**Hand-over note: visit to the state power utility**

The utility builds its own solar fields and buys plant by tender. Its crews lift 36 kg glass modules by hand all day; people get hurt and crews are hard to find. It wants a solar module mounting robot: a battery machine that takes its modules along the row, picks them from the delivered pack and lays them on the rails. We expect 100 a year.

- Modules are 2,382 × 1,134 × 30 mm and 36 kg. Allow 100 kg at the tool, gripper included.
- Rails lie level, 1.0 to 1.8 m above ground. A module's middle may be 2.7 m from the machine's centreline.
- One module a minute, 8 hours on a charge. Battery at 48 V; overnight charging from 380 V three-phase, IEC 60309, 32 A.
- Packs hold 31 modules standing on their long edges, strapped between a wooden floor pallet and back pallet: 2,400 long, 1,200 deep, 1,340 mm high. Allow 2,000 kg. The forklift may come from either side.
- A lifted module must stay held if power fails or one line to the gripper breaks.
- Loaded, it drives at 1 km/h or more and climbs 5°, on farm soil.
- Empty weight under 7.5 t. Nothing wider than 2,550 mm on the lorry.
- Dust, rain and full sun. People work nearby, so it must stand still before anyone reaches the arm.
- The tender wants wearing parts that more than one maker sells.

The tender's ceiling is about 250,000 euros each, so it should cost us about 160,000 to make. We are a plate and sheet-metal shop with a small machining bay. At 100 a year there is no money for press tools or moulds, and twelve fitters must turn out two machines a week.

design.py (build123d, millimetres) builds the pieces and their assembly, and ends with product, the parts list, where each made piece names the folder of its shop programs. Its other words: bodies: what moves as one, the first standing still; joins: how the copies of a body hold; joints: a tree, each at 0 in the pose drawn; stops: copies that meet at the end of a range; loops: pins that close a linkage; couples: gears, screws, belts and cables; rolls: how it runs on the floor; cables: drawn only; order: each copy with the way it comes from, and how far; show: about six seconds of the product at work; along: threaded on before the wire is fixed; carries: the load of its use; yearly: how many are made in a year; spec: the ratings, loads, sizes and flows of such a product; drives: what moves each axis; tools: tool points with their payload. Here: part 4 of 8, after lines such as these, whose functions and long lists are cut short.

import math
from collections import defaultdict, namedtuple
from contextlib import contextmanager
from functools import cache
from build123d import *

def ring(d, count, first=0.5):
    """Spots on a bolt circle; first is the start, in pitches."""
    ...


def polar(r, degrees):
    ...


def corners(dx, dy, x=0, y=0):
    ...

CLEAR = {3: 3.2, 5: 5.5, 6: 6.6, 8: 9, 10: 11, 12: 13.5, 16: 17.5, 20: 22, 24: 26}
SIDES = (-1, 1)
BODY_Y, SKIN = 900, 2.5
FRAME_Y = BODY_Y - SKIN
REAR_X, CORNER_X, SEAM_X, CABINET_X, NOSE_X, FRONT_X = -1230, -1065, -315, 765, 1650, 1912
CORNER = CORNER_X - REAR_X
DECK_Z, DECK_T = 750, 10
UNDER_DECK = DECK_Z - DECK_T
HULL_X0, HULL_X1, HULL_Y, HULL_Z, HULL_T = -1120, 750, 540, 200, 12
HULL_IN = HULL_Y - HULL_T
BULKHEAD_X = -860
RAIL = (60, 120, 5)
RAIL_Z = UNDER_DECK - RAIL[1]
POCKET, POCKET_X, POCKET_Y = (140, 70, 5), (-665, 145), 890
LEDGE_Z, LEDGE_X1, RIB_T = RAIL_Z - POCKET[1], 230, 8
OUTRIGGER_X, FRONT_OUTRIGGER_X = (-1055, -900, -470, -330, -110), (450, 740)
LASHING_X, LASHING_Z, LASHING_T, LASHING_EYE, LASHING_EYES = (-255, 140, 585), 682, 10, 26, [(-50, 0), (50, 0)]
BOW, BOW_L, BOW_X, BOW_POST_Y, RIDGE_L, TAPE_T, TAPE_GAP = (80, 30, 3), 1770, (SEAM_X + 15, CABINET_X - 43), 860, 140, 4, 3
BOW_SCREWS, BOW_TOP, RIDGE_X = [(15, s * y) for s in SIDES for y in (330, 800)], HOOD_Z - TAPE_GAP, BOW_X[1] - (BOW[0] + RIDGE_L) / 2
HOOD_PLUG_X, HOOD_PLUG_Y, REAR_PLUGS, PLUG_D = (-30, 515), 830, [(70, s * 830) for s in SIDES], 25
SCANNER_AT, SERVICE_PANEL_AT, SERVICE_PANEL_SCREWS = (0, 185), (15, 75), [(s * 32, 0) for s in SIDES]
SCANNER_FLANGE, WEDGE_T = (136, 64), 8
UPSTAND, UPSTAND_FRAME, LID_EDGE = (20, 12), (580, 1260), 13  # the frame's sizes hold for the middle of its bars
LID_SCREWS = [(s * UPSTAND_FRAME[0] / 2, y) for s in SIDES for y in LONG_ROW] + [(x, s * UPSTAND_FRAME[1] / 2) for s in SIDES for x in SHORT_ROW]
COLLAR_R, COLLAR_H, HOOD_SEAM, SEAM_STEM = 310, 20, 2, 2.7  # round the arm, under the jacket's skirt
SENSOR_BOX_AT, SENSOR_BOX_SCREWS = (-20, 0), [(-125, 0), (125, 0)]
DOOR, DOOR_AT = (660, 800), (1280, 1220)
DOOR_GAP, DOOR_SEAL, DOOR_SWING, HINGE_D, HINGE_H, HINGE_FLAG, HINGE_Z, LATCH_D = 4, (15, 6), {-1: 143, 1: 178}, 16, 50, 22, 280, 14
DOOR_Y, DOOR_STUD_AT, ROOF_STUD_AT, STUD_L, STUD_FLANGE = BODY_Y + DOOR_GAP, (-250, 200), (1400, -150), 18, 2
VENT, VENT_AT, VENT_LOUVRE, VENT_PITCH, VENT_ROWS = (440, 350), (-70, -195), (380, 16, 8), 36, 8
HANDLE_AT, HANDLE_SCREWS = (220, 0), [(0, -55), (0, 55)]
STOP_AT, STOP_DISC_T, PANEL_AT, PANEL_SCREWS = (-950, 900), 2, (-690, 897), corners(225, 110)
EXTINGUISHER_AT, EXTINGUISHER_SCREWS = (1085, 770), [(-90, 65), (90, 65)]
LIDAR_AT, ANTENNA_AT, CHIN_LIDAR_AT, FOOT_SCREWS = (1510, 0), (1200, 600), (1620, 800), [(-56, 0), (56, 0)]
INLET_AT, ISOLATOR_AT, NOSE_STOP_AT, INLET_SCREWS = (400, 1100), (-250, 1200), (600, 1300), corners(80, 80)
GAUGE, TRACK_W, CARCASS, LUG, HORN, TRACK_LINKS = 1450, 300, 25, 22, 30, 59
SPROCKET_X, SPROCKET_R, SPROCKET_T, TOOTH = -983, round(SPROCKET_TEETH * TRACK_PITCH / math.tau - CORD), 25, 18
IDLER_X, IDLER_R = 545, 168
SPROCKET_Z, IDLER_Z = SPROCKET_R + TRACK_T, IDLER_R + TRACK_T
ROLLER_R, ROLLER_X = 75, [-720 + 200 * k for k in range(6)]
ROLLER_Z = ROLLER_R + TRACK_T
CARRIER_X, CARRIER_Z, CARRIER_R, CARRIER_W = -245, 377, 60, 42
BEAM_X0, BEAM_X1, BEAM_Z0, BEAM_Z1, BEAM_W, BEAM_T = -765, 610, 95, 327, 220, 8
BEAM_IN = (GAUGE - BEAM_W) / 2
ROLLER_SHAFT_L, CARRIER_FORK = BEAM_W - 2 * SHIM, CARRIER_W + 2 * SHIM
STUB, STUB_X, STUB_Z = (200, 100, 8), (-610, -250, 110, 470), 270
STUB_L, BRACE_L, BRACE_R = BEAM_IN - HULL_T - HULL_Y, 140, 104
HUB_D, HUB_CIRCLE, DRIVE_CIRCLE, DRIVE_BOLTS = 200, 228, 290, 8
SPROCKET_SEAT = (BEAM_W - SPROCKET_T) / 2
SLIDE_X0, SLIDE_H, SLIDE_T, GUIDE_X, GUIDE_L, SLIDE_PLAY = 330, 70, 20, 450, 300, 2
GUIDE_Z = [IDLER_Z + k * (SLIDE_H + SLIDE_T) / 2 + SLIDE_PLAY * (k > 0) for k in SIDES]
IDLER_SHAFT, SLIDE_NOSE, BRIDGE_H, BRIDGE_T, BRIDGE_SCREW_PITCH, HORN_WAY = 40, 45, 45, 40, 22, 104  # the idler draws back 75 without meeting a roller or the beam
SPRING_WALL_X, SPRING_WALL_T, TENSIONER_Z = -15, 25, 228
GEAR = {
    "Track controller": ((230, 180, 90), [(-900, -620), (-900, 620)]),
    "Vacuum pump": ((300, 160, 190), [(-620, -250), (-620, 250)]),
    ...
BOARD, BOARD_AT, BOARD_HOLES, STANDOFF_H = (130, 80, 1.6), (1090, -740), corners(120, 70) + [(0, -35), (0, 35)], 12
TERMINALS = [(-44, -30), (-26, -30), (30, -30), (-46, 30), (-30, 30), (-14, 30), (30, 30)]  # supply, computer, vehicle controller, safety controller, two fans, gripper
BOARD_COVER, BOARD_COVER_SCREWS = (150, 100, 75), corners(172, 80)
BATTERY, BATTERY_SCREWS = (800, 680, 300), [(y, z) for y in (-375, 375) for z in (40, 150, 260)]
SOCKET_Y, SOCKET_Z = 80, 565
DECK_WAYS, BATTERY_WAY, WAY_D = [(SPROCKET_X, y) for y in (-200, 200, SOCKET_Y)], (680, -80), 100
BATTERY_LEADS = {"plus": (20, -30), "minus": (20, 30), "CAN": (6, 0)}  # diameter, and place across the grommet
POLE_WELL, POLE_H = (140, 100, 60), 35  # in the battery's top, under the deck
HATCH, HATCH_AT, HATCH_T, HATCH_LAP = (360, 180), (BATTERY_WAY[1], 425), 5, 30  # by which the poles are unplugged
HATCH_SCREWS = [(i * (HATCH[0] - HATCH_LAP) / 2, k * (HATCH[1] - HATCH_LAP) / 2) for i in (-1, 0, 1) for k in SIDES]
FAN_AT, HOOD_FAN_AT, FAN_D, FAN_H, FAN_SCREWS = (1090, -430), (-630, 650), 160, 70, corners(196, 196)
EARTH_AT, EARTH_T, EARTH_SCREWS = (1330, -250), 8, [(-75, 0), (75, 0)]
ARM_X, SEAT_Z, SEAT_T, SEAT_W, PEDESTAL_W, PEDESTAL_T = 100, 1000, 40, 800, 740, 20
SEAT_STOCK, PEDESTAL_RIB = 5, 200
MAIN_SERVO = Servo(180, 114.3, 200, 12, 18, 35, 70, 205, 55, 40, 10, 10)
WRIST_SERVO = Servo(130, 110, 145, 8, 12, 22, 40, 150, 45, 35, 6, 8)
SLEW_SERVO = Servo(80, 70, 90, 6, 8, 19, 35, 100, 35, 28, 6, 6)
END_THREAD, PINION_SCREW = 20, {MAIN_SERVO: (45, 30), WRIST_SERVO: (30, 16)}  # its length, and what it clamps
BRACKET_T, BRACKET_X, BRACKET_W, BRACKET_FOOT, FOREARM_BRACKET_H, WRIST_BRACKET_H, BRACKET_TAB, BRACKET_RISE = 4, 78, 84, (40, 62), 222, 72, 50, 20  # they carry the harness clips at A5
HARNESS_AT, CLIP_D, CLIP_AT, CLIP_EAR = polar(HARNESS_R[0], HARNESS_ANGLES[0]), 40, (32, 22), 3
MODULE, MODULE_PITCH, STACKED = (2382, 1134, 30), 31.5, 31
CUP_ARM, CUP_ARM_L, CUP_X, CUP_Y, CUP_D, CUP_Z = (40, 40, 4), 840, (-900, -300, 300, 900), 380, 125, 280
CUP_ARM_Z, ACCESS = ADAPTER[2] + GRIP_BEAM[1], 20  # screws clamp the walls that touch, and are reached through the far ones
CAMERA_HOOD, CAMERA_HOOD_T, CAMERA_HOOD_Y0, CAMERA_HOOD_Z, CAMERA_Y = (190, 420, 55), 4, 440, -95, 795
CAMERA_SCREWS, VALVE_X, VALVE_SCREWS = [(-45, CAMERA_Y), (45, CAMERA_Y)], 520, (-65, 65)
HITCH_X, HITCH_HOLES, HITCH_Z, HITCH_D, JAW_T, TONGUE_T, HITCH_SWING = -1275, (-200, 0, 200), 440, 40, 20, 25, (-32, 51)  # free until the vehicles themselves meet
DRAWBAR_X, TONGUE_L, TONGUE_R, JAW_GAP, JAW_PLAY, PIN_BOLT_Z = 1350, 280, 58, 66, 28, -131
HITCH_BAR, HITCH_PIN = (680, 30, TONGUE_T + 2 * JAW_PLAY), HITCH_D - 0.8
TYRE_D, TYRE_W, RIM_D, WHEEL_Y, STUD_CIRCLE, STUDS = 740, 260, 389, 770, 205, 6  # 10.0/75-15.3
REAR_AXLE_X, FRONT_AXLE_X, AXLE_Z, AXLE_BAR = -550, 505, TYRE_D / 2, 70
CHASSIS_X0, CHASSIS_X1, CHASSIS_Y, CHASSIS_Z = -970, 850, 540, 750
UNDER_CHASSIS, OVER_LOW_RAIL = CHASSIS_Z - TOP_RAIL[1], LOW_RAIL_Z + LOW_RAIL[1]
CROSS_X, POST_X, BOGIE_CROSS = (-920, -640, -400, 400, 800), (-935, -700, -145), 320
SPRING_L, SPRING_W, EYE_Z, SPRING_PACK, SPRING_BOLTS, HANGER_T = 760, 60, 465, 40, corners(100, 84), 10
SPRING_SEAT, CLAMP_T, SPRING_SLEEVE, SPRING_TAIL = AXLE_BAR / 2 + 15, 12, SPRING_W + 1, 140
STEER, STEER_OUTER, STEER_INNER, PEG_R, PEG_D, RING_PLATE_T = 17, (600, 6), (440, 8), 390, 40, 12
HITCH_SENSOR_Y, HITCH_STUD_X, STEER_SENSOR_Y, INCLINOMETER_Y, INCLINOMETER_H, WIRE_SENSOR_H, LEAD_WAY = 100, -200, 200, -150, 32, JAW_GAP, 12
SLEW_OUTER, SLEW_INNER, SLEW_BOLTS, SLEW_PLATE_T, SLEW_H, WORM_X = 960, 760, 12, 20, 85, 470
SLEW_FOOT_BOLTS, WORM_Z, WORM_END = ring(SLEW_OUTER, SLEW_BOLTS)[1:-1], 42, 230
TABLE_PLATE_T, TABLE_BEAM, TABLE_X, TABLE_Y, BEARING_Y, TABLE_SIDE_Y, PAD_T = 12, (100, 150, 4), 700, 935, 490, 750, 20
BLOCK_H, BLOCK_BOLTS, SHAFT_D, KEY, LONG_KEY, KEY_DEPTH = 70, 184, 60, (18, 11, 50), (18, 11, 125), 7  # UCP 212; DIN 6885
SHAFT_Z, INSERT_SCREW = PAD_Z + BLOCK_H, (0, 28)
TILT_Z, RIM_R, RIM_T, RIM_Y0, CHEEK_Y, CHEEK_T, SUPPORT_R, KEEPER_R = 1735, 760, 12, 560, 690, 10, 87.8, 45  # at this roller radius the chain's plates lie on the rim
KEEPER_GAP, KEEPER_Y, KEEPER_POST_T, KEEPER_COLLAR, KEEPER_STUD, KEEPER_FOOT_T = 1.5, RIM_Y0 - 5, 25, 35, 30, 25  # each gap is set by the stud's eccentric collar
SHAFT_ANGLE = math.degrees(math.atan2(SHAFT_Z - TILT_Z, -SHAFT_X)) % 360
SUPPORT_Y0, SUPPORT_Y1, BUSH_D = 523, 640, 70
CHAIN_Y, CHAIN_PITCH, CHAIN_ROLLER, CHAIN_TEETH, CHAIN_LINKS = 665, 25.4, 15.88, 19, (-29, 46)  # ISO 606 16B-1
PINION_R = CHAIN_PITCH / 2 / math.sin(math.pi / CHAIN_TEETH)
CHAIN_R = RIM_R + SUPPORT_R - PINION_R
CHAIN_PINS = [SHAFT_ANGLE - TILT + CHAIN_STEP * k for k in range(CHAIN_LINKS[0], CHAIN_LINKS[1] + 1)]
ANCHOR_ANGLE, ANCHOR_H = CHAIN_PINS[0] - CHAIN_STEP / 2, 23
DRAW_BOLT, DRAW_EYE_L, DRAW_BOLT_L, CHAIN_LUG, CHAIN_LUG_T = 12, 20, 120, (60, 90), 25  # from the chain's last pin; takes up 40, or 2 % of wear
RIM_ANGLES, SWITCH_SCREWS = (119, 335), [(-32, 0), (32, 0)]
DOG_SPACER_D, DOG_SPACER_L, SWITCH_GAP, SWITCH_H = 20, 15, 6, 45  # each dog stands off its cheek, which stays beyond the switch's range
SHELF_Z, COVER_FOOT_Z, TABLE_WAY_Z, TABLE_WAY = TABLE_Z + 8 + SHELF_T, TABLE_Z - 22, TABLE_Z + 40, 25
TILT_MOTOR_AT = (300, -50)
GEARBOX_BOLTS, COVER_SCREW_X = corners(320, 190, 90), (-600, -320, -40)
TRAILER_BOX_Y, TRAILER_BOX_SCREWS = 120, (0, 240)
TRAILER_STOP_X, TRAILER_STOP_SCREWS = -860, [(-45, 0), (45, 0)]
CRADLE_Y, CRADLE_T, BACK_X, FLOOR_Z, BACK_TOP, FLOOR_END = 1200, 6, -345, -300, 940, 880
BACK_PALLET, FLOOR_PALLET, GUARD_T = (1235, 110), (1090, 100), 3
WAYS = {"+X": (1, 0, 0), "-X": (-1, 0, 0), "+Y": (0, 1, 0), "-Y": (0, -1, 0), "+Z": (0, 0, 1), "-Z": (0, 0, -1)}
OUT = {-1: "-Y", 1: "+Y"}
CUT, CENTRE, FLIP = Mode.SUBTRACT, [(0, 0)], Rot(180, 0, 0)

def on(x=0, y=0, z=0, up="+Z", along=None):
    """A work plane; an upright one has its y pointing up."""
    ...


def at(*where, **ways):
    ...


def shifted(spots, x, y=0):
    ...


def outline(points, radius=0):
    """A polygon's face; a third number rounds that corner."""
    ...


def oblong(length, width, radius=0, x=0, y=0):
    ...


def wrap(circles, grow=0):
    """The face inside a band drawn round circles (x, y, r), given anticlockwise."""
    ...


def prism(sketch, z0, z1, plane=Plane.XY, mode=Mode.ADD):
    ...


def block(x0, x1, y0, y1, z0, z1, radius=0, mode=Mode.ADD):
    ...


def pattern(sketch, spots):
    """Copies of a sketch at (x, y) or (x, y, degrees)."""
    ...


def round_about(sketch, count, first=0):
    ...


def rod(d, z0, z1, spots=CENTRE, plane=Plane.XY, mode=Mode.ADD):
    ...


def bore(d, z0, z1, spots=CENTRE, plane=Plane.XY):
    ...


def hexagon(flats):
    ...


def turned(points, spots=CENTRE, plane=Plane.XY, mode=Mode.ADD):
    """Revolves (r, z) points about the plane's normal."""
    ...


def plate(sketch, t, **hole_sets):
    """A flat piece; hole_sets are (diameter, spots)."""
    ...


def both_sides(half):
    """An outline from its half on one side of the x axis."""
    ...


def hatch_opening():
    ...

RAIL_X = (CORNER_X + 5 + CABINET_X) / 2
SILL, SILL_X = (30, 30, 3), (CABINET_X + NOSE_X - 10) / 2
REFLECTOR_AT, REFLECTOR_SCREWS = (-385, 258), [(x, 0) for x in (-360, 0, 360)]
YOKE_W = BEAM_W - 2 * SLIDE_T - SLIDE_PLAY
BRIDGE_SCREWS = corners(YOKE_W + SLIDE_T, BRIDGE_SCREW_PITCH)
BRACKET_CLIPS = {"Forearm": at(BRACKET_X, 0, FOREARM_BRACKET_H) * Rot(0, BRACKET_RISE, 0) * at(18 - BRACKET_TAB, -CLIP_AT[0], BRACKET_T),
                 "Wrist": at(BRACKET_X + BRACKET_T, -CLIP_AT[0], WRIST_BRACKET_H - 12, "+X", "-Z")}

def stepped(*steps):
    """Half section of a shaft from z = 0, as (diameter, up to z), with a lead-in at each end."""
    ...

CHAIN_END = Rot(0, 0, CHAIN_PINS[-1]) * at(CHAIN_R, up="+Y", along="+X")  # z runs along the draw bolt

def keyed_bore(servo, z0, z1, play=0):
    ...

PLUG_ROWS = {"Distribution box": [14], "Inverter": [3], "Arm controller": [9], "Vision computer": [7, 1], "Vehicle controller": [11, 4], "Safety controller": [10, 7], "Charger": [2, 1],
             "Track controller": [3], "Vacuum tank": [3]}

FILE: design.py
def sockets(name):
    """Spots of the plugs on a box's lid."""
    length, width, _ = GEAR[name][0]
    return [(25 * row - length / 2, (k - (count - 1) / 2) * min(40, (width - 30) / max(1, count - 1))) for row, count in enumerate(PLUG_ROWS.get(name, [2]), 1) for k in range(count)]


def feet(name):
    length, width, _ = GEAR[name][0]
    prism(oblong(length + 64, width, 6), 0, 3)
    bore(CLEAR[8], 0, 3, corners(length + 36, width - 40))


def enclosure(name):
    length, width, height = GEAR[name][0]
    with BuildPart() as part:
        feet(name)
        prism(oblong(length, width, 8), 3, height)
        prism(pattern(oblong(length - 80, 6), [(25, y) for y in range(24 - width // 2, width // 2 - 20, 18)]), height - 10, height, mode=CUT)
        rod(22, height, height + 18, sockets(name))
    return part.part


def make_vacuum_pump():
    length, _, height = GEAR["Vacuum pump"][0]
    with BuildPart() as part:
        feet("Vacuum pump")
        block(-100, 100, -40, 40, 3, 40)
        rod(130, -length / 2, length / 2, [(0, 80)], Plane.YZ)
        prism(pattern(oblong(85, 110, 12), [(s * (length / 2 - 44), 0) for s in SIDES]), 100, height)
        rod(22, height, height + 18, sockets("Vacuum pump"))
    return part.part


def make_vacuum_tank():
    length, width, height = GEAR["Vacuum tank"][0]
    with BuildPart() as part:
        feet("Vacuum tank")
        prism(pattern(oblong(30, 140), [(s * 160, 0) for s in SIDES]), 3, 60)
        turned(both_sides([(0, length / 2), (75, length / 2), (width / 2, length / 2 - 12)]), [(0, height - width / 2)], Plane.YZ)
        rod(22, height - 40, height + 18, sockets("Vacuum tank"))
    return part.part


POLE_FLOOR = on(BATTERY_WAY[1], BATTERY[2] - POLE_WELL[2], BATTERY_WAY[0] - HULL_X1, "+Y", "+X")


def make_battery():
    """From its front flange, which lies on the hull."""
    with BuildPart() as part:
        block(-BATTERY[1] / 2, BATTERY[1] / 2, 0, BATTERY[2], -BATTERY[0], 0)
        block(-400, 400, 0, BATTERY[2] + 20, 0, 6, 10)
        bore(CLEAR[10], 0, 6, BATTERY_SCREWS)
        prism(oblong(*POLE_WELL[:2], 10), 0, POLE_WELL[2], POLE_FLOOR, CUT)
        for d, across in BATTERY_LEADS.values():
            rod(d + 12, 0, POLE_H, [(across, 0)], POLE_FLOOR)
    return part.part


def make_filter_fan():
    with BuildPart() as part:
        prism(oblong(220, 220, 10), 0, 4)
        prism(oblong(176, 176, 16), 4, FAN_H)
        bore(FAN_D, 0, FAN_H)
        prism(round_about(oblong(FAN_D + 4, 5), 3), FAN_H - 5, FAN_H)
        rod(60, 25, FAN_H)
        bore(CLEAR[6], 0, 4, FAN_SCREWS)
    return part.part


def make_earth_bar():
    return plate(oblong(175, 20), EARTH_T, screws=(CLEAR[6], EARTH_SCREWS))


def make_proximity_switch():
    with BuildPart() as part:
        prism(oblong(84, 20, 5), 0, 4)
        block(-20, 20, -10, TABLE_SIDE_Y - CHEEK_Y - DOG_SPACER_L - CRADLE_T - SWITCH_GAP, 0, SWITCH_H, 3)
        bore(CLEAR[6], 0, 4, SWITCH_SCREWS)
    return part.part


def make_wire_sensor():
    """The wire leaves by a swivel eye on top."""
    with BuildPart() as part:
        prism(oblong(84, 50, 5), 0, 4)
        prism(oblong(42, 50, 6), 4, WIRE_SENSOR_H - 12)
        rod(14, 4, WIRE_SENSOR_H)
        bore(CLEAR[6], 0, 4, SWITCH_SCREWS)
    return part.part


def make_stop_button():
    with BuildPart() as part:
        turned([(0, -45), (11, -45), (11, 0), (15, 0), (15, 18), (20, 18), (20, 27), (14, 32), (0, 32)])
    return part.part


def make_control_panel():
    with BuildPart() as part:
        prism(oblong(250, 135, 8), 0, 4)
        prism(oblong(196, 96, 5), -45, 0)
        rod(90, 4, 9, [(45, 0)])
        bore(76, 6, 9, [(45, 0)])
        rod(20, 4, 11, [(-80, z) for z in (-34, 0, 34)])
        bore(CLEAR[6], 0, 4, PANEL_SCREWS)
    return part.part


def sensor(half):
    """A round sensor on an oval foot."""
    with BuildPart() as part:
        prism(wrap([(-56, 0, 12), (0, -14, 30), (56, 0, 12), (0, 14, 30)]), 0, 4)
        turned([(0, 4), *half, (0, half[-1][1])])
        bore(CLEAR[6], 0, 4, FOOT_SCREWS)
    return part.part


def make_roof_lidar():
    return sensor([(25, 4), (25, 45), (46, 45), (46, 62), (43, 62), (43, 98), (46, 98), (46, 110)])


def make_chin_lidar():
    return sensor([(42, 4), (42, 45), (34, 45), (34, 66), (18, 82)])


def make_antenna():
    return sensor([(12, 4), (12, 25), (35, 25), (35, 38), (15, 52)])


def make_inclinometer():
    return sensor([(30, 4), (30, 28), (26, INCLINOMETER_H)])


def make_radio_box():
    with BuildPart() as part:
        prism(oblong(275, 60, 8), 0, 4)
        prism(outline([(-110, 0), (110, 0), (110, 70, 10), (40, 100, 10), (-110, 100, 10)]), -80, 80, Plane.XZ)
        prism(oblong(120, 90, 35, -20, 100) - oblong(96, 66, 23, -20, 100), -7, 7, Plane.XZ)
        rod(22, -116, -110, [(s * 40, 45) for s in SIDES], Plane.YZ)
        bore(CLEAR[6], 0, 4, SENSOR_BOX_SCREWS)
    return part.part


def wall_fitting(d, height, handle=False):
    with BuildPart() as part:
        prism(oblong(100, 100, 8), 0, 4)
        rod(56, -30, 0)
        rod(d, 4, height)
        if handle:
            block(-8, 8, -40, 40, height, height + 22, 4)
        bore(CLEAR[6], 0, 4, INLET_SCREWS)
    return part.part


def make_extinguisher():
    with BuildPart() as part:
        turned([(0, -235), (48, -235), (53, -228), (53, 25), (40, 48), (16, 58), (0, 58)])
    return part.part


def make_extinguisher_valve():
    with BuildPart() as part:
        rod(28, 58, 90)
        prism(outline([(-40, 74), (75, 66), (75, 74), (14, 90), (70, 116), (66, 123), (-14, 100), (-40, 88)]), -9, 9, Plane.XZ)
    return part.part


def make_extinguisher_holder():
    """About the bottle's axis; its back lies toward +y."""
    with BuildPart() as part:
        block(-22, 22, 53, 57, -239, 60)
        block(-105, 105, 53, 57, 52, 78)
        block(-22, 22, -20, 57, -239, -235)
        for z in (-185, -60):
            turned([(53, z), (55, z), (55, z + 16), (53, z + 16)])
        bore(CLEAR[6], -60, -50, EXTINGUISHER_SCREWS, Plane.XZ)
    return part.part


CAM_CRANK, CAM_T = 7, 4
LATCH_DEPTH = DOOR_GAP + 2 * SKIN + CAM_CRANK


def make_handle_plate():
    return plate(oblong(30, 135, 12), 4, screws=(CLEAR[6], HANDLE_SCREWS), spindle=(LATCH_D + 0.2, CENTRE))


def make_door_handle():
    with BuildPart() as part:
        prism(oblong(20, 88, 6), 4.1, 20)
        rod(LATCH_D, -LATCH_DEPTH, 5)
        rod(LATCH_D + 1.5, -2, -0.1)
        prism(oblong(9, 9), -LATCH_DEPTH - 3.8, 0)
        bore(6, -LATCH_DEPTH - 4, 0)
    return part.part


def make_latch_cam():
    """Cranked to pass over the handle's screws; the ramps on its tongue draw the door onto its seal."""
    with BuildPart() as part:
        prism(outline([(-12, 0), (62, 0), (68, -CAM_CRANK), (86, -CAM_CRANK), (86, CAM_T - CAM_CRANK), (70, CAM_T - CAM_CRANK), (64, CAM_T), (-12, CAM_T)]), -10, 10, Plane.XZ)
        prism(oblong(9.1, 9.1), 0, CAM_T, mode=CUT)
        for s in SIDES:
            prism(outline([(3 * s, -CAM_CRANK), (11 * s, -CAM_CRANK), (11 * s, 3 - CAM_CRANK)]), 60, 90, Plane.YZ, CUT)
    return part.part


def make_hinge_pin():
    """About the hinge's axis; its welding face lies toward +x."""
    with BuildPart() as part:
        rod(HINGE_D, -HINGE_H, 0)
        block(0, HINGE_D / 2, -5, 5, -HINGE_H, 0)
        turned(stepped((9.9, 30)))
    return part.part


def make_hinge_socket():
    with BuildPart() as part:
        rod(HINGE_D - 1, 0, HINGE_H)
        block(0, HINGE_FLAG, -4, 4, 0, HINGE_H)
        bore(10, 0, 32)
    return part.part


def make_door_seal():
    width, t = DOOR_SEAL
    return plate(oblong(DOOR[0] - 20, DOOR[1] - 20, 25) - oblong(DOOR[0] - 20 - 2 * width, DOOR[1] - 20 - 2 * width, 10), t)


def make_hatch_seal():
    return plate(oblong(*HATCH, 12) - hatch_opening(), TAPE_T, screws=(CLEAR[6], HATCH_SCREWS))


def make_lid_seal():
    frame = [oblong(*[side + s * UPSTAND[0] for side in UPSTAND_FRAME]) for s in SIDES]
    return plate(frame[1] - frame[0], TAPE_T, screws=(CLEAR[6], LID_SCREWS))


def seam_seal(length):
    """A T strip: from the collar's foot it runs up the collar, and along x between the hood's halves."""
    angle = lambda t: outline([(0, 0), (length, 0), (length, t), (t, t), (t, COLLAR_H), (0, COLLAR_H)])
    with BuildPart() as part:
        prism(angle(1.5), -8, 8, Plane.XZ)
        prism(angle(-1.5), -SEAM_STEM / 2, SEAM_STEM / 2, Plane.XZ)
    return part.part


def make_filter_mat():
    return plate(oblong(VENT[0] - 16, VENT[1] - 16, 12), 10)


def make_bow_tape():
    return plate(oblong(BOW[0], BOW_L), TAPE_T, screws=(CLEAR[6], BOW_SCREWS))


def make_ridge_tape():
    return plate(oblong(RIDGE_L, BOW[0]), TAPE_T)


def make_hood_plug():
    """Closes a hole by which the hood is lifted."""
    r = PLUG_D / 2
    with BuildPart() as part:
        turned([(0, -SKIN - 3), (r - 1, -SKIN - 3), (r + 1, -SKIN), (r, -SKIN), (r, 0), (r + 7, 0), (r + 5, 14, 6), (0, 14)])
    return part.part


def make_weld_stud():
    with BuildPart() as part:
        rod(14, 0, STUD_FLANGE)
        rod(6, 0, STUD_L)
    return part.part


def make_earth_lug():
    return plate(wrap([(0, 0, 7), (0, 16, 4)]), 2, eye=(6.4, CENTRE))


def make_interface_board():
    return plate(oblong(*BOARD[:2]), BOARD[2], screws=(CLEAR[3], BOARD_HOLES))


def make_board_spacer():
    with BuildPart() as part:
        prism(hexagon(5.5), 0, STANDOFF_H)
        rod(3, -6, 0)
        bore(3, 4, STANDOFF_H)
    return part.part


def make_board_cover():
    length, width, height = BOARD_COVER
    with BuildPart() as part:
        prism(oblong(length + 44, width + 10, 8), 0, 4)
        prism(oblong(length, width, 8), 0, height)
        prism(pattern(hexagon(13), TERMINALS), height, height + 14)
        prism(oblong(length - 6, width - 6, 5), 0, height - 3, mode=CUT)
        bore(7, 0, height + 14, TERMINALS)
        bore(CLEAR[6], 0, 4, BOARD_COVER_SCREWS)
    return part.part


def make_gap_scanner():
    with BuildPart() as part:
        prism(oblong(*SCANNER_FLANGE, 10), 0, 4)
        prism(oblong(82, 48, 5), -60, 0)
        prism(outline([(-42, 4), (42, 4), (30, 26, 20), (-30, 26, 20)]), -20, 20, Plane.XZ)
        bore(CLEAR[6], 0, 4, FOOT_SCREWS)
    return part.part


def make_service_panel():
    with BuildPart() as part:
        prism(oblong(84, 120, 8), 0, 4)
        prism(oblong(36, 96, 5), -30, 0)
        rod(26, 4, 10, [(0, z) for z in (-36, 0, 36)])
        bore(CLEAR[6], 0, 4, SERVICE_PANEL_SCREWS)
    return part.part


CUP_FOOT = CUP_Z - CUP_ARM_Z - CUP_ARM[1]


def make_cup_stem():
    coils = [point for z in range(18, 80, 10) for point in ((6, z), (10, z), (10, z + 4), (6, z + 4))]
    with BuildPart() as part:
        turned([(3, -70), (8, -70), (8, 0), (13, 0), (13, 10), (6, 10), *coils, (6, 88), (14, 88), (14, CUP_FOOT - 36), (3, CUP_FOOT - 36)])
    return part.part


def make_suction_cup():
    with BuildPart() as part:
        turned([(3, -36), (45, -36), (45, -28), (56, -20), (45, -12), (CUP_D / 2, -2), (CUP_D / 2, 0), (CUP_D / 2 - 8, 0), (38, -12), (38, -28), (3, -28)])
    return part.part


SENSOR_PORT, SENSOR_L = on(-52, 0, 24, "-X"), 50


def make_vacuum_sensor():
    with BuildPart() as part:
        rod(10, -8, 0)
        prism(hexagon(19), 0, 8)
        rod(18, 8, SENSOR_L)
    return part.part


def make_vacuum_valve():
    with BuildPart() as part:
        prism(oblong(150, 30, 4), 0, 4)
        block(-52, 52, -20, 20, 4, 40)
        block(-48, -10, -15, 15, 40, 75, 4)
        rod(28, 40, 70, [(25, 0)])
        bore(10, -10, 0, plane=SENSOR_PORT)
        bore(CLEAR[6], 0, 4, [(x, 0) for x in VALVE_SCREWS])
    return part.part


def make_camera():
    with BuildPart() as part:
        prism(oblong(160, 70, 12), 0, 42)
        rod(26, 42, 46, [(-52, 0), (0, 0), (52, 0)])
        bore(6, 0, 12, shifted(CAMERA_SCREWS, 0, -CAMERA_Y))
    return part.part


# Bought: running gear and cradle drives

def make_axle():
    with BuildPart() as part:
        prism(oblong(AXLE_BAR, AXLE_BAR, 6), 100 - WHEEL_Y, WHEEL_Y - 100, Plane.XZ)
        for s in SIDES:
            turned([(0, -101), (30, -101), (30, -20), (38, -20), (38, 70), (0, 70)], plane=on(y=s * WHEEL_Y, up=OUT[s]))
            prism(oblong(136, 120, 8, y=s * CHASSIS_Y), AXLE_BAR / 2 - 1, SPRING_SEAT)
            bore(12, 0, SPRING_SEAT, shifted(SPRING_BOLTS, 0, s * CHASSIS_Y))
    return part.part


def make_wheel_hub():
    with BuildPart() as part:
        turned([(30.2, -70), (55, -70), (55, 20), (125, 20), (125, 35), (80, 35), (80, 50), (58, 50), (58, 105), (0, 105), (0, 70.3), (38.2, 70.3), (38.2, -20.3), (30.2, -20.3)])
        prism(outline(ring(88, 8)), 105, 135)
        rod(18, 35, 72, ring(STUD_CIRCLE, STUDS))
    return part.part


def make_wheel_rim():
    r, bead = RIM_D / 2, 112
    with BuildPart() as part:
        turned([(80.5, 35), (135, 35), (r - 28, 10), (r - 28, -40), (r - 5, -60), (r - 5, -bead - 5), (r + 20, -bead - 5), (r + 20, -bead), (r, -bead), (r, -58), (r - 23, -38), (r - 23, 38), (r, 58), (r, bead),
                (r + 20, bead), (r + 20, bead + 6), (r - 5, bead + 6), (r - 5, 60), (r - 28, 40), (r - 28, 22), (138, 45), (80.5, 45)])
        bore(19, 30, 50, ring(STUD_CIRCLE, STUDS))
        rod(10, 45, 100, [polar(r - 18, 30)])
    return part.part


def make_tyre():
    r, bead, zigzags = TYRE_D / 2, 112, 26
    step = math.pi * r / zigzags + 1
    groove = outline([(-step, -11), (0, 3), (step, -11), (step, -3), (0, 11), (-step, -3)])
    with BuildPart() as part:
        turned(both_sides([(r, 72), (r - 20, 114), (r - 80, TYRE_W / 2), (RIM_D / 2 + 24, bead), (RIM_D / 2, bead), (RIM_D / 2, bead - 18), (r - 32, bead - 18)]))
        cuts = [Solid.extrude((Plane.YZ.offset(r - 10) * Pos(0, z) * groove).face(), (14, 0, 0)) for z in (-52, 0, 52)]
        add([Rot(0, 0, 360 * k / zigzags) * cut for cut in cuts for k in range(zigzags)], mode=CUT)
        for s in SIDES:
            prism(round_about(oblong(60, 14, x=r - 12), 36), *sorted((s * 99, s * TYRE_W)), mode=CUT)
    return part.part


def make_leaf_spring():
    eye, half, leaf = EYE_Z - AXLE_Z - SPRING_SEAT, SPRING_L / 2, SPRING_PACK / 5
    tail = eye + 55
    steps = [point for k in range(5) for point in ((half - 60 * (4 - k), k * leaf), (half - 60 * (4 - k), (k + 1) * leaf))]
    with BuildPart() as part:
        prism(outline(steps + [(-x, z) for x, z in steps[::-1]]), -SPRING_W / 2, SPRING_W / 2, Plane.XZ)
        rod(44, -SPRING_W / 2, SPRING_W / 2, [(s * half, eye) for s in SIDES], Plane.XZ)
        rod(28, -SPRING_SLEEVE / 2, SPRING_SLEEVE / 2, [(half, eye)], Plane.XZ)  # inner sleeve of the front bush
        prism(outline([(-half / 2, SPRING_PACK), (-half / 2 - 50, SPRING_PACK), (-half - 40, tail, 150), (-half - SPRING_TAIL, tail), (-half - SPRING_TAIL, tail + 2 * leaf), (-half - 38, tail + 2 * leaf, 150)]),
              -SPRING_W / 2, SPRING_W / 2, Plane.XZ)  # the wrapper leaves run on over the rear eye, and are bolted together
        prism(pattern(hexagon(19), [(20 - half - SPRING_TAIL, 0)]), tail - 20, tail + 3 * leaf)
        bore(16.2, -SPRING_W, SPRING_W, [(s * half, eye) for s in SIDES], Plane.XZ)
    return part.part


STEER_H, STEER_FLANGE = UNDER_CHASSIS - OVER_LOW_RAIL - 2 * RING_PLATE_T, 8


def make_lower_steering_ring():
    with BuildPart() as part:
        turned([(262, 0), (320, 0), (320, STEER_FLANGE), (278, STEER_FLANGE), (278, STEER_H - 10), (262, STEER_H - 10), (262, 20), (268, 20), (268, 10), (262, 10)])
        bore(CLEAR[12], 0, STEER_FLANGE, ring(*STEER_OUTER))
    return part.part


def make_upper_steering_ring():
    with BuildPart() as part:
        turned([(248, 4), (261.7, 4), (261.7, 10.2), (267.7, 10.2), (267.7, 19.8), (261.7, 19.8), (261.7, STEER_H - 8), (278, STEER_H - 8), (278, STEER_H), (200, STEER_H), (200, STEER_H - 8), (248, STEER_H - 8)])
        bore(CLEAR[12], 0, STEER_H, ring(*STEER_INNER))
    return part.part


def make_slew_housing():
    with BuildPart() as part:
        rod(SLEW_OUTER + 50, 0, 20)
        rod(900, 0, SLEW_H - 12)
        block(WORM_X - 60, WORM_X + 40, -WORM_END + 60, WORM_END, 0, WORM_Z + 40)
        turned([(0, 0), (410.3, 0), (410.3, 24.8), (WORM_X - 28.2, 24.8), (WORM_X - 28.2, 59.2), (410.3, 59.2), (410.3, SLEW_H), (0, SLEW_H)], mode=CUT)
        motor = on(WORM_X, WORM_END, WORM_Z, "+Y")
        prism(oblong(90, 90), 0, 100, motor, CUT)
        bore(CLEAR[16], 0, 20, SLEW_FOOT_BOLTS)
        bore(60.4, -340, 0, plane=motor)
        bore(SLEW_SERVO.pilot, -5, 0, plane=motor)
        bore(SLEW_SERVO.bolt, -16, 0, ring(SLEW_SERVO.circle, 4), motor)
    return part.part


def make_slew_ring():
    with BuildPart() as part:
        turned([(350, 5), (410, 5), (410, 25), (WORM_X - 28.5, 25), (WORM_X - 30.5, WORM_Z), (WORM_X - 28.5, 59), (410, 59), (410, SLEW_H), (350, SLEW_H)])
        bore(16, SLEW_H - 34, SLEW_H, ring(SLEW_INNER, SLEW_BOLTS))
    return part.part


def make_slew_worm():
    with BuildPart() as part:
        rod(60, -339.5, -8)
        keyed_bore(SLEW_SERVO, -SLEW_SERVO.nose - 1, 0)
    return part.part


def make_pillow_block():
    with BuildPart() as part:
        block(-120.5, 120.5, -35, 35, -BLOCK_H, 25 - BLOCK_H, 12)
        prism(wrap([(0, 0, 68)]) + oblong(140, 40, y=-45), -24, 24, Plane.XZ)
        turned(both_sides([(0, 40), (38.1, 40), (38.1, 12.1), (48.1, 12.1)]), plane=Plane.XZ, mode=CUT)
        bore(20, -BLOCK_H, 0, [(s * BLOCK_BOLTS / 2, 0) for s in SIDES])
        rod(8, 60, 74)
    return part.part


def make_bearing_insert():
    with BuildPart() as part:
        turned(both_sides([(SHAFT_D / 2, 32.5), (38, 32.5), (38, 12), (48, 12)]), plane=Plane.XZ)
        bore(6, 0, 40, [INSERT_SCREW])
    return part.part


def make_keeper_stud():
    """From the face that bears on its post."""
    collar = (KEEPER_COLLAR - 0.05) / 2
    with BuildPart() as part:
        turned([(0, -56), (KEEPER_STUD / 2, -56), (KEEPER_STUD / 2, 2 - KEEPER_POST_T), (collar, 2 - KEEPER_POST_T), (collar, 0), (26, 0), (26, 6), (32, 6), (32, 31), (26, 31), (26, 37), (0, 37)])
        prism(hexagon(14), -56, -46, mode=CUT)
    return part.part


def make_keeper_roller():
    with BuildPart() as part:
        turned([(26.1, 1), (KEEPER_R, 1, 1), (KEEPER_R, 36, 1), (26.1, 36), (26.1, 31.1), (32.05, 31.1), (32.05, 5.9), (26.1, 5.9)])
    return part.part


def shaft_bore(z0, z1):
    """Bore and keyway for the drive shaft, the key toward +y."""
    bore(SHAFT_D, z0, z1)
    block(-KEY[0] / 2, KEY[0] / 2, 0, SHAFT_D / 2 + 4.4, z0, z1, mode=CUT)


def make_chain_sprocket():
    gap = wrap([(PINION_R, 0, CHAIN_ROLLER / 2 + 0.4), (PINION_R + 16, 0, 17)])
    with BuildPart() as part:
        rod(2 * PINION_R + 15, -8, 8)
        for k in range(CHAIN_TEETH):
            prism(Rot(0, 0, SHAFT_ANGLE - 180 + 360 * k / CHAIN_TEETH) * gap, -8, 8, mode=CUT)
        rod(100, SUPPORT_Y1 - CHAIN_Y, CHAIN_Y - SUPPORT_Y1)
        shaft_bore(-40, 40)
    return part.part


def make_rim_chain():
    pins = [polar(CHAIN_R, angle) for angle in CHAIN_PINS]
    links = [wrap([(*a, 10.5), (*b, 10.5)]) for a, b in zip(pins, pins[1:])]
    radial, end = Plane.YZ.rotated((0, 0, ANCHOR_ANGLE)), Plane(CHAIN_END)
    with BuildPart() as part:
        rod(CHAIN_ROLLER, -17, 17, pins[1:-1])
        rod(8, -18, 18, pins[-1:])
        for s in SIDES:
            prism(Sketch(links[1::2]), *sorted((s * 8.6, s * 12)))
            prism(Sketch(links[::2]), *sorted((s * 12.4, s * 15.5)))
        prism(oblong(36, 36), RIM_R, RIM_R + ANCHOR_H, radial)
        bore(CLEAR[12], RIM_R - 5, RIM_R + 30, plane=radial)
        prism(oblong(20, 25), -10, DRAW_EYE_L, end)
        rod(DRAW_BOLT, DRAW_EYE_L, DRAW_BOLT_L, plane=end)
    return part.part


def make_tilt_gearbox():
    """About the drive shaft, which runs along z; y is up."""
    foot, (nose, drop) = SHELF_Z - SHAFT_Z, TILT_MOTOR_AT
    motor = on(nose, drop, up="+X")
    with BuildPart() as part:
        prism(outline([(-92, foot), (nose, foot), (nose, 40, 20), (110, 112, 60), (-92, 112, 90)]), -75, 75)
        block(-92, 280, foot, foot + 20, -110, 110)
        turned(both_sides([(0, 80), (42.2, 80), (42.2, 30.2), (85.2, 30.2)]), mode=CUT)
        bore(CLEAR[12], -foot - 20, -foot, GEARBOX_BOLTS, Plane.XZ)
        bore(36.4, -222, 0, plane=motor)
        bore(WRIST_SERVO.pilot, -5, 0, plane=motor)
        bore(WRIST_SERVO.bolt, -22, 0, ring(WRIST_SERVO.circle, 4), motor)
    return part.part


def make_tilt_output():
    with BuildPart() as part:
        turned(both_sides([(0, 85), (42, 85), (42, 30), (85, 30)]))
        shaft_bore(-85, 85)
    return part.part


def make_tilt_input():
    with BuildPart() as part:
        rod(36, -220, -8)
        keyed_bore(WRIST_SERVO, -WRIST_SERVO.nose - 1, 0)
    return part.part


TRAILER_BOX_X, TRAILER_BOX_SPAN = (CROSS_X[0] + CROSS_X[1]) / 2, CROSS_X[1] - CROSS_X[0]
TRAILER_BOX_BOLTS = corners(TRAILER_BOX_SPAN, TRAILER_BOX_SCREWS[1] - TRAILER_BOX_SCREWS[0])


def make_trailer_box():
    with BuildPart() as part:
        prism(oblong(TRAILER_BOX_SPAN + 30, 300, 6), -3, 0)
        prism(oblong(TRAILER_BOX_SPAN - 44, 300, 14), -215, -3)
        bore(CLEAR[8], -3, 0, TRAILER_BOX_BOLTS)
        bore(6, -12, 0, FOOT_SCREWS)
    return part.part


def make_beacon():
    return sensor([(42, 4), (42, 62), (48, 62), (48, 100), (40, 108)])


def make_trailer_stop():
    with BuildPart() as part:
        prism(oblong(110, 30, 6), 0, 4)
        prism(oblong(68, 50, 6), 0, 50)
        add(Pos(0, 0, 50) * make_stop_button())
        bore(CLEAR[6], 0, 4, TRAILER_STOP_SCREWS)
    return part.part


# The load

def make_module_frame():
    length, width, depth = MODULE
    with BuildPart() as part:
        prism(oblong(length, width) - oblong(length - 24, width - 36), 0, depth)
        prism(oblong(length - 13, width - 25), 0, 3, mode=CUT)
    return part.part


def make_module_glass():
    return plate(oblong(MODULE[0] - 16, MODULE[1] - 28), 3)


def make_module_cells():
    """Twelve strings on their ribbons, and three junction boxes."""
    half, pitch = (MODULE[0] - 30) / 2, (MODULE[1] - 30) / 6
    with BuildPart() as part:
        prism(pattern(oblong(half - 9, pitch - 10), [(s * (half + 9) / 2, (k - 2.5) * pitch) for s in SIDES for k in range(6)]), 0, 2)
        prism(pattern(oblong(6, 5 * pitch), [(s * 14, 0) for s in SIDES]), 0, 2)
        prism(pattern(oblong(40, 70, 5), [(0, k * 2 * pitch) for k in (-1, 0, 1)]), 0, 16)
    return part.part


def make_module_stack():
    """All but the top module, as one pack"""
    edge = [point for k in range(STACKED - 1) for point in ((0, k * MODULE_PITCH), (0, k * MODULE_PITCH + MODULE[2]), (8, k * MODULE_PITCH + MODULE[2]), (8, (k + 1) * MODULE_PITCH))]
    section = lambda half: outline([(half - u, z) for u, z in edge] + [(u - half, z) for u, z in edge[::-1]])
    with BuildPart() as part:
        prism(section(MODULE[0] / 2), -MODULE[1], MODULE[1], Plane.XZ)
        prism(section(MODULE[1] / 2), -MODULE[0], MODULE[0], Plane.YZ, Mode.INTERSECT)
    return part.part


def make_corner_guard():
    """About the module's corner, which lies toward +x and +y of it."""
    with BuildPart() as part:
        prism(outline([(-GUARD_T, -GUARD_T), (120, -GUARD_T), (120, 7), (7, 7), (7, 120), (-GUARD_T, 120)]), -1, MODULE[2] + 1)
        block(0, 130, 0, 130, 0, MODULE[2], mode=CUT)
    return part.part


def pallet(width, height):
    """Runners on z = 0, blocks, and a plywood deck."""
    rows = [k * (width - 100) / 2 for k in (-1, 0, 1)]
    with BuildPart() as part:
        prism(pattern(oblong(2 * CRADLE_Y, 100), [(0, y) for y in rows]), 0, 18)
        prism(pattern(oblong(120, 100), [(k * (CRADLE_Y - 60) / 3, y) for k in (-3, -1, 1, 3) for y in rows]), 18, height - 20)
        prism(oblong(2 * CRADLE_Y, width), height - 20, height)
    return part.part


def make_shackle_pin():
    with BuildPart() as part:
        turned([(0, -68), (18, -68), (18, -44), (19.8, -44), (19.8, 0), (25, 0), (25, 10), (0, 10)])
    return part.part


# Assembly. Every copy is entered where it is fitted, in the order of fitting.

PLACES, BODIES, JOINS, JOINTS, COUPLES, DRIVES, BENCHES, AT_HAND, MOTORS = defaultdict(list), defaultdict(list), [], [], [], [], [[]], {}, {}
SIDE = {-1: "right", 1: "left"}
HERE = Location()


def point(frame, x=0, y=0, z=0):
    return [round(v, 4) for v in (frame * Pos(x, y, z)).position]


def heading(frame, way="+Z"):
    return [round(v, 7) + 0 for v in (frame * Pos(*WAYS.get(way, way))).position - frame.position]


def work_on(body, frame):
    AT_HAND.update(body=body, frame=frame)


def enter(name, place=HERE, body=None):
    PLACES[name].append(AT_HAND["frame"] * place)
    BODIES[body or AT_HAND["body"]].append(f"{name}-{len(PLACES[name])}")
    return f"{name}-{len(PLACES[name])}"


def last(name, count=1):
    return [f"{name}-{len(PLACES[name]) - k}" for k in range(count)][::-1]


def join(kind, these, *others):
    """Pairs off two lists of copies in proportion."""
    for those in others:
        count = max(len(these), len(those))
        JOINS.extend([these[k * len(these) // count], those[k * len(those) // count], kind] for k in range(count))


def step(names, way, travel):
    BENCHES[-1].append({"put": names, "from": heading(AT_HAND["frame"], way) if isinstance(way, str) else list(way), "travel": travel})
    return names


def put(name, *places, way=None, travel=100, body=None, **joins):
    """Fits copies of a piece; they come from way, or along their own z."""
    names, batches = [enter(name, place, body) for place in places or [HERE]], defaultdict(list)
    for copy, place in zip(names, PLACES[name][-len(names):]):
        batches[way or tuple(heading(place))].append(copy)
    for along, batch in batches.items():
        step(batch, along, travel)
    for kind, others in joins.items():
        join(kind, names, others)
    return names


def by_way_of(*moves):
    """The last step's way in, as straight moves from its place outward."""
    BENCHES[-1][-1] = {"put": BENCHES[-1][-1]["put"], "path": [list(move) for move in moves if any(move)]}


def wind(name, place, how="wound"):
    BENCHES[-1].append({"put": [enter(name, place)], "in_place": how})
    return last(name)


def screws(kind, d, length, spots, *frames, travel=0):
    """Those that get no lock nut go in with medium threadlocker."""
    return put(f"{kind} M{d}x{length}", *[frame * Pos(*spot) for frame in frames for spot in spots], travel=travel or length + 5)


@contextmanager
def aside(name, way, travel):
    """What is fitted inside is built on a bench of its own, and then goes on as one."""
    along = heading(AT_HAND["frame"], way)
    BENCHES.append([])
    yield
    steps = BENCHES.pop()
    BENCHES[-1] += [{"group": name, "steps": steps}, {"put": ["@" + name], "from": along, "travel": travel}]


def hinge(name, parent, child, place=HERE, way="+Z", **words):
    frame = AT_HAND["frame"] * place
    JOINTS.append({"name": name, "type": "hinge", "on": parent, "moves": child, "at": point(frame), "axis": heading(frame, way), **words})


def spins(body, place):
    hinge(body, AT_HAND["body"], body, place)
    return body


CAP, HEX, BUTTON = "Cap screw", "Hex bolt", "Button screw"
SERVOS = {"Main": (MAIN_SERVO, 40), "Wrist": (WRIST_SERVO, 30), "Slew": (SLEW_SERVO, 20)}  # with the length of its screws


def servo_parts(size, axis, place):
    MOTORS[axis] = (AT_HAND["body"], AT_HAND["frame"] * place, SERVOS[size][0])
    return [enter(f"{size} servo {part}", place, spins(f"{axis} rotor", place) if part == "rotor" else None) for part in ("stator", "rotor", "brake", "encoder")]


def bolt_servo(size, place, bracket=None):
    """bracket: the harness bracket that goes under the two screws on the motor's +x side."""
    servo, length = SERVOS[size]
    flange, spots = place * Pos(0, 0, servo.flange), ring(servo.circle, 4)
    if bracket:
        clip = flange * BRACKET_CLIPS[bracket]
        with aside(f"{bracket.lower()} harness guide", tuple(heading(place)), 2 * servo.stack):
            put(f"{bracket} bracket", flange)
            put("Harness clip", clip, travel=50)
            through_bolts(8, 20, CLIP_EAR + BRACKET_T, CENTRE, clip * at(z=-BRACKET_T, up="-Z"), CAP)
        screws(CAP, servo.bolt, length + 5, spots[::3], flange * at(z=BRACKET_T), travel=2 * servo.stack)
    screws(CAP, servo.bolt, length, spots[1:3] if bracket else spots, flange, travel=2 * servo.stack)


def fit_servo(size, axis, place, travel=120, bracket=None):
    parts = step(servo_parts(size, axis, place), heading(AT_HAND["frame"] * place), travel)
    bolt_servo(size, place, bracket)
    return parts

def keyed(hubs, shafts):
    join("press", hubs, shafts)  # a transition fit with retaining compound; the key carries the torque


def fit_pinion(name, servo, axis, place):
    (length, grip), body = PINION_SCREW[servo], f"{axis} rotor"
    pinion = put(f"{name} input gear", place, way=tuple(heading(AT_HAND["frame"] * place, "-Z")), body=body)
    put(f"{CAP} M{servo.end}x{length}", place * at(z=-servo.nose - grip, up="-Z"), body=body)
    return pinion[0]


def fit_geared_servo(size, axis, place, name, travel=140, bracket=None):
    """The pinion is keyed and screwed to the motor at the bench, and slides into mesh with it."""
    with aside(f"{axis} motor", tuple(heading(place)), travel):
        motor = step(servo_parts(size, axis, place), heading(AT_HAND["frame"] * place), 100)
        pinion = fit_pinion(name, SERVOS[size][0], axis, place)
    bolt_servo(size, place, bracket)
    return motor, pinion


def geared(axis, motor, pinion, wheel, ratio, rated, speed, follows=None):
    COUPLES.append({"follows": follows or f"{axis} rotor", "drive": axis, "ratio": ratio, "between": [pinion, wheel], "unit": True})
    DRIVES.append({"joint": axis, "by": motor[:2], "rated": rated, "peak": 2.5 * rated, "speed": speed, "brake": True})


def flat_on(s, y, t, x=0, z=0):
    """A plate on side s whose inner face lies at y; both sides lie the same way round."""
    return at(x, s * y + t * (s > 0), z, "-Y")


def weld_hull():
    work_on("crawler", HERE)
    floor = put("Hull floor", at((HULL_X1 + BULKHEAD_X) / 2, 0, HULL_Z))
    sides = [put("Hull side", flat_on(s, HULL_IN, HULL_T, z=HULL_Z), way=OUT[s], weld=floor)[0] for s in SIDES]
    for name, x in (("Bulkhead", BULKHEAD_X), ("Hull front", HULL_X1 - HULL_T)):
        join("weld", put(name, at(x, 0, HULL_Z + HULL_T, "+X"), way="+Z", travel=560), floor, sides)
    rear = put("Hull rear", at(HULL_X0, 0, HULL_Z, "-X"), weld=sides)
    jaws = put("Hitch jaw", *[at(HITCH_X, 0, z) for z in (HITCH_Z - JAW_PLAY - JAW_T, HITCH_Z + TONGUE_T + JAW_PLAY)], way="-X", weld=rear)
    put("Hitch bar", at(HITCH_X + JAW_GAP + HITCH_BAR[1] / 2, 0, HITCH_Z + TONGUE_T / 2, along="+Y"), way="-X", travel=160, weld=jaws)
    pockets = put("Fork pocket", *[at(x, 0, LEDGE_Z + POCKET[1] / 2, along="+Y") for x in POCKET_X], way="-Y", travel=2 * POCKET_Y)
    for s, side in zip(SIDES, sides):
        across = lambda x: at(x - s * RIB_T / 2, s * HULL_Y, UNDER_DECK, "+X" if s > 0 else "-X")
        ledge = put("Ledge", at(0, s * HULL_Y, LEDGE_Z - RIB_T * (s > 0), "+Z" if s > 0 else "-Z"), way=OUT[s], travel=400, weld=[side])
        ribs = put("Outrigger", *map(across, OUTRIGGER_X), way="+Z", travel=200, weld=ledge) + put("Front outrigger", *map(across, FRONT_OUTRIGGER_X), way=OUT[s])
        rail = put("Deck rail", at(RAIL_X, s * (FRAME_Y - RAIL[0] / 2), RAIL_Z + RAIL[1] / 2), travel=130)
        join("weld", ribs + pockets, [side], rail)
        put("Lashing plate", *[at(x, s * FRAME_Y, LASHING_Z, OUT[s]) for x in LASHING_X], weld=rail)
    ribs = put("Pedestal rib", *[at(ARM_X + (s * (PEDESTAL_W - PEDESTAL_T) - HULL_T) / 2, 0, UNDER_DECK - PEDESTAL_RIB / 2, "+X") for s in SIDES], way="+Z", travel=220)
    join("weld", ribs, sides, sides[::-1])
    deck = put("Deck", at(z=UNDER_DECK), weld=sides + rear + ribs + last("Deck rail", 2))
    nose = put("Cabinet floor", at(CABINET_X, 0, UNDER_DECK), weld=sides + deck)
    put("Cabinet sill", *[at(SILL_X, s * (FRAME_Y - SILL[0] / 2), UNDER_DECK - SILL[1] / 2) for s in SIDES], way="-Z", weld=nose)
    put("Bumper", at(REAR_X + RAIL[0] / 2, 0, RAIL_Z + RAIL[1] / 2, along="+Y"), way="-X", weld=deck)
    put("Corner plate", *[Pos(REAR_X + CORNER / 2, s * (FRAME_Y - CORNER / 2), RAIL_Z + RAIL[1] / 2) * Rot(0, 0, -45 * s) * at(RIB_T, up="-X") for s in SIDES], weld=deck)
    for turn in (0, 90, 180, 270):
        put("Pedestal wall", Pos(ARM_X, 0, 0) * Rot(0, 0, turn) * at(PEDESTAL_T / 2, PEDESTAL_T - PEDESTAL_W / 2, (DECK_Z + SEAT_Z - SEAT_T) / 2, "-Y"), way="+Z", travel=220, weld=deck)
    put("Arm seat", at(ARM_X, 0, SEAT_Z - SEAT_T), weld=last("Pedestal wall", 4))
    posts = put("Hood post", *[at(x, s * BOW_POST_Y, (DECK_Z + BOW_TOP - BOW[1]) / 2, "+Y", "+Z") for x in BOW_X for s in SIDES], way="+Z", weld=deck)
    bows = put("Hood bow", *[at(x, 0, BOW_TOP - BOW[1] / 2, along="+Y") for x in BOW_X], weld=posts)
    put("Hood ridge", at(RIDGE_X, 0, BOW_TOP - BOW[1] / 2), weld=bows[1:])
    return sides


def fit_track(s, hull_side):
    side, out, y = SIDE[s], OUT[s], s * GAUGE / 2
    axle = lambda x, z, dy=0: at(x, y + s * dy, z, out)
    gap = s * (HULL_Y + STUB_L / 2)
    stubs = put("Track stub", *[at(x, gap, STUB_Z, along="+Y") for x in STUB_X], way=out, travel=400, weld=[hull_side])
    stubs = stubs + put("Drive brace", at(SPROCKET_X, gap, SPROCKET_Z + BRACE_R), at(SPROCKET_X - BRACE_R, gap, HULL_Z + BRACE_L / 2, "-X", "+Z"), way=out, travel=400, weld=[hull_side])
    inner = put("Drive plate", flat_on(s, BEAM_IN - HULL_T, HULL_T), way=out, travel=400, weld=stubs)
    wall = put("Spring wall", at(SPRING_WALL_X, y, TENSIONER_Z, "-X"), way=out, travel=400, weld=inner)
    beam = put(f"{side.title()} track beam", at(y=y), way=out, travel=400, weld=inner + wall)
    put("Guide bar", *[at(GUIDE_X, y + s * i * (BEAM_W - SLIDE_T) / 2, z) for i in SIDES for z in GUIDE_Z], way="+X", travel=340, weld=inner + beam)
    put("Carrier lug", *[axle(CARRIER_X, CARRIER_Z, dy) for dy in (-CARRIER_FORK / 2 - RIB_T, CARRIER_FORK / 2)], way="+Z", weld=beam)
    for k, x in enumerate(ROLLER_X, 1):
        step([enter("Track roller shaft", axle(x, ROLLER_Z)), enter("Track roller", axle(x, ROLLER_Z), spins(f"{side} roller {k}", axle(x, ROLLER_Z)))], "-Z", 120)
    put("Shim 16", *[axle(x, ROLLER_Z, dy) for x in ROLLER_X for dy in (-BEAM_W / 2, ROLLER_SHAFT_L / 2)], way="-Z", travel=60)
    screws(HEX, 16, 40, CENTRE, *[place for x in ROLLER_X for place in (axle(x, ROLLER_Z, BEAM_W / 2 + BEAM_T), axle(x, ROLLER_Z, -BEAM_W / 2 - HULL_T) * FLIP)])
    carrier = axle(CARRIER_X, CARRIER_Z)
    step([enter("Carrier roller shaft", carrier), enter("Carrier roller", carrier, spins(f"{side} carrier roller", carrier))], "+Z", 70)
    put("Shim 12", *[end * Pos(0, 0, CARRIER_W / 2) for end in (carrier, carrier * FLIP)], way="+Z", travel=80)
    screws(HEX, 12, 25, CENTRE, *[end * Pos(0, 0, CARRIER_FORK / 2 + RIB_T) for end in (carrier, carrier * FLIP)])
    with aside(f"{side} idler yoke", "+X", 660):
        _, idler = step([enter("Idler shaft", axle(IDLER_X, IDLER_Z)), enter("Idler", axle(IDLER_X, IDLER_Z), spins(f"{side} idler", axle(IDLER_X, IDLER_Z)))], "+X", 230)
        for i in SIDES:
            put("Idler slide", at(y=y) * flat_on(i, YOKE_W / 2, SLIDE_T, IDLER_X, IDLER_Z), way=OUT[i])
        put("Yoke bridge", at(SLIDE_X0 + BRIDGE_T / 2, y, TENSIONER_Z, "-X"))
        screws(CAP, 10, 60, BRIDGE_SCREWS, at(SLIDE_X0, y, TENSIONER_Z, "-X"))
        screws("Set screw", 10, 25, [(i * (YOKE_W + SLIDE_T) / 2, 0) for i in SIDES], at(IDLER_X + SLIDE_NOSE, y, IDLER_Z, "+X"))
        put("Tensioner", at(SPRING_WALL_X, y, TENSIONER_Z, "+X"), way="-X")
    drive, sprocket = axle(SPROCKET_X, SPROCKET_Z, -BEAM_W / 2), f"{side} track"
    MOTORS[sprocket] = drive
    motor = step([enter("Track motor", drive), enter("Track rotor", drive, spins(f"{sprocket} rotor", drive)), enter("Track hub", drive, spins(sprocket, drive))], out, 640)
    screws(CAP, 12, 30, ring(DRIVE_CIRCLE, DRIVE_BOLTS), drive * Pos(0, 0, 18))
    wheel = put("Track sprocket", drive * Pos(0, 0, SPROCKET_SEAT), travel=200, body=sprocket)
    work_on(sprocket, HERE)
    screws(CAP, 12, 45, ring(HUB_CIRCLE, DRIVE_BOLTS), drive * Pos(0, 0, SPROCKET_SEAT + SPROCKET_T))
    work_on("crawler", HERE)
    belt = wind("Rubber track", at(SPROCKET_X, y, SPROCKET_Z, "-Y"))
    geared(sprocket, motor, *motor[1:], 130, 1500, 115)
    COUPLES.append({"follows": f"{side} idler", "drive": sprocket, "between": [idler, *wheel], "belt": belt[0]})
    bar = axle(*REFLECTOR_AT, BEAM_W / 2 + BEAM_T)
    put("Reflector bar", bar)
    screws(BUTTON, 6, 10, REFLECTOR_SCREWS, bar * Pos(0, 0, SKIN))


def rivet_nuts(d, spots, places, walls):
    put(f"Rivet nut M{d}", *[place * Pos(*spot) for place in places for spot in spots], travel=25, crimp=walls)


def mount(name, spots, *places, t=4, thin=None):
    """A cover or fitting, held by button screws through its flange; thin names the sheet or tube that gets rivet nuts for them."""
    if thin:
        rivet_nuts(6, spots, places, thin)
    names = put(name, *places)
    screws(BUTTON, 6, 16 if thin or t > 4 else 12, spots, *[place * Pos(0, 0, t) for place in places])
    return names


BATTERY_PLACE, BOARD_PLACE = at(HULL_X1, 0, HULL_Z + HULL_T, "+X"), at(*BOARD_AT, DECK_Z + STANDOFF_H)
TRAILER_SOCKET = at(HULL_X0 - HULL_T, SOCKET_Y, SOCKET_Z, "-X")
HITCH_SENSOR = at(HITCH_X + JAW_GAP, HITCH_SENSOR_Y, HITCH_Z + TONGUE_T / 2, "-X")  # its wire starts on the ball's cross axis, and so reads the swing alone
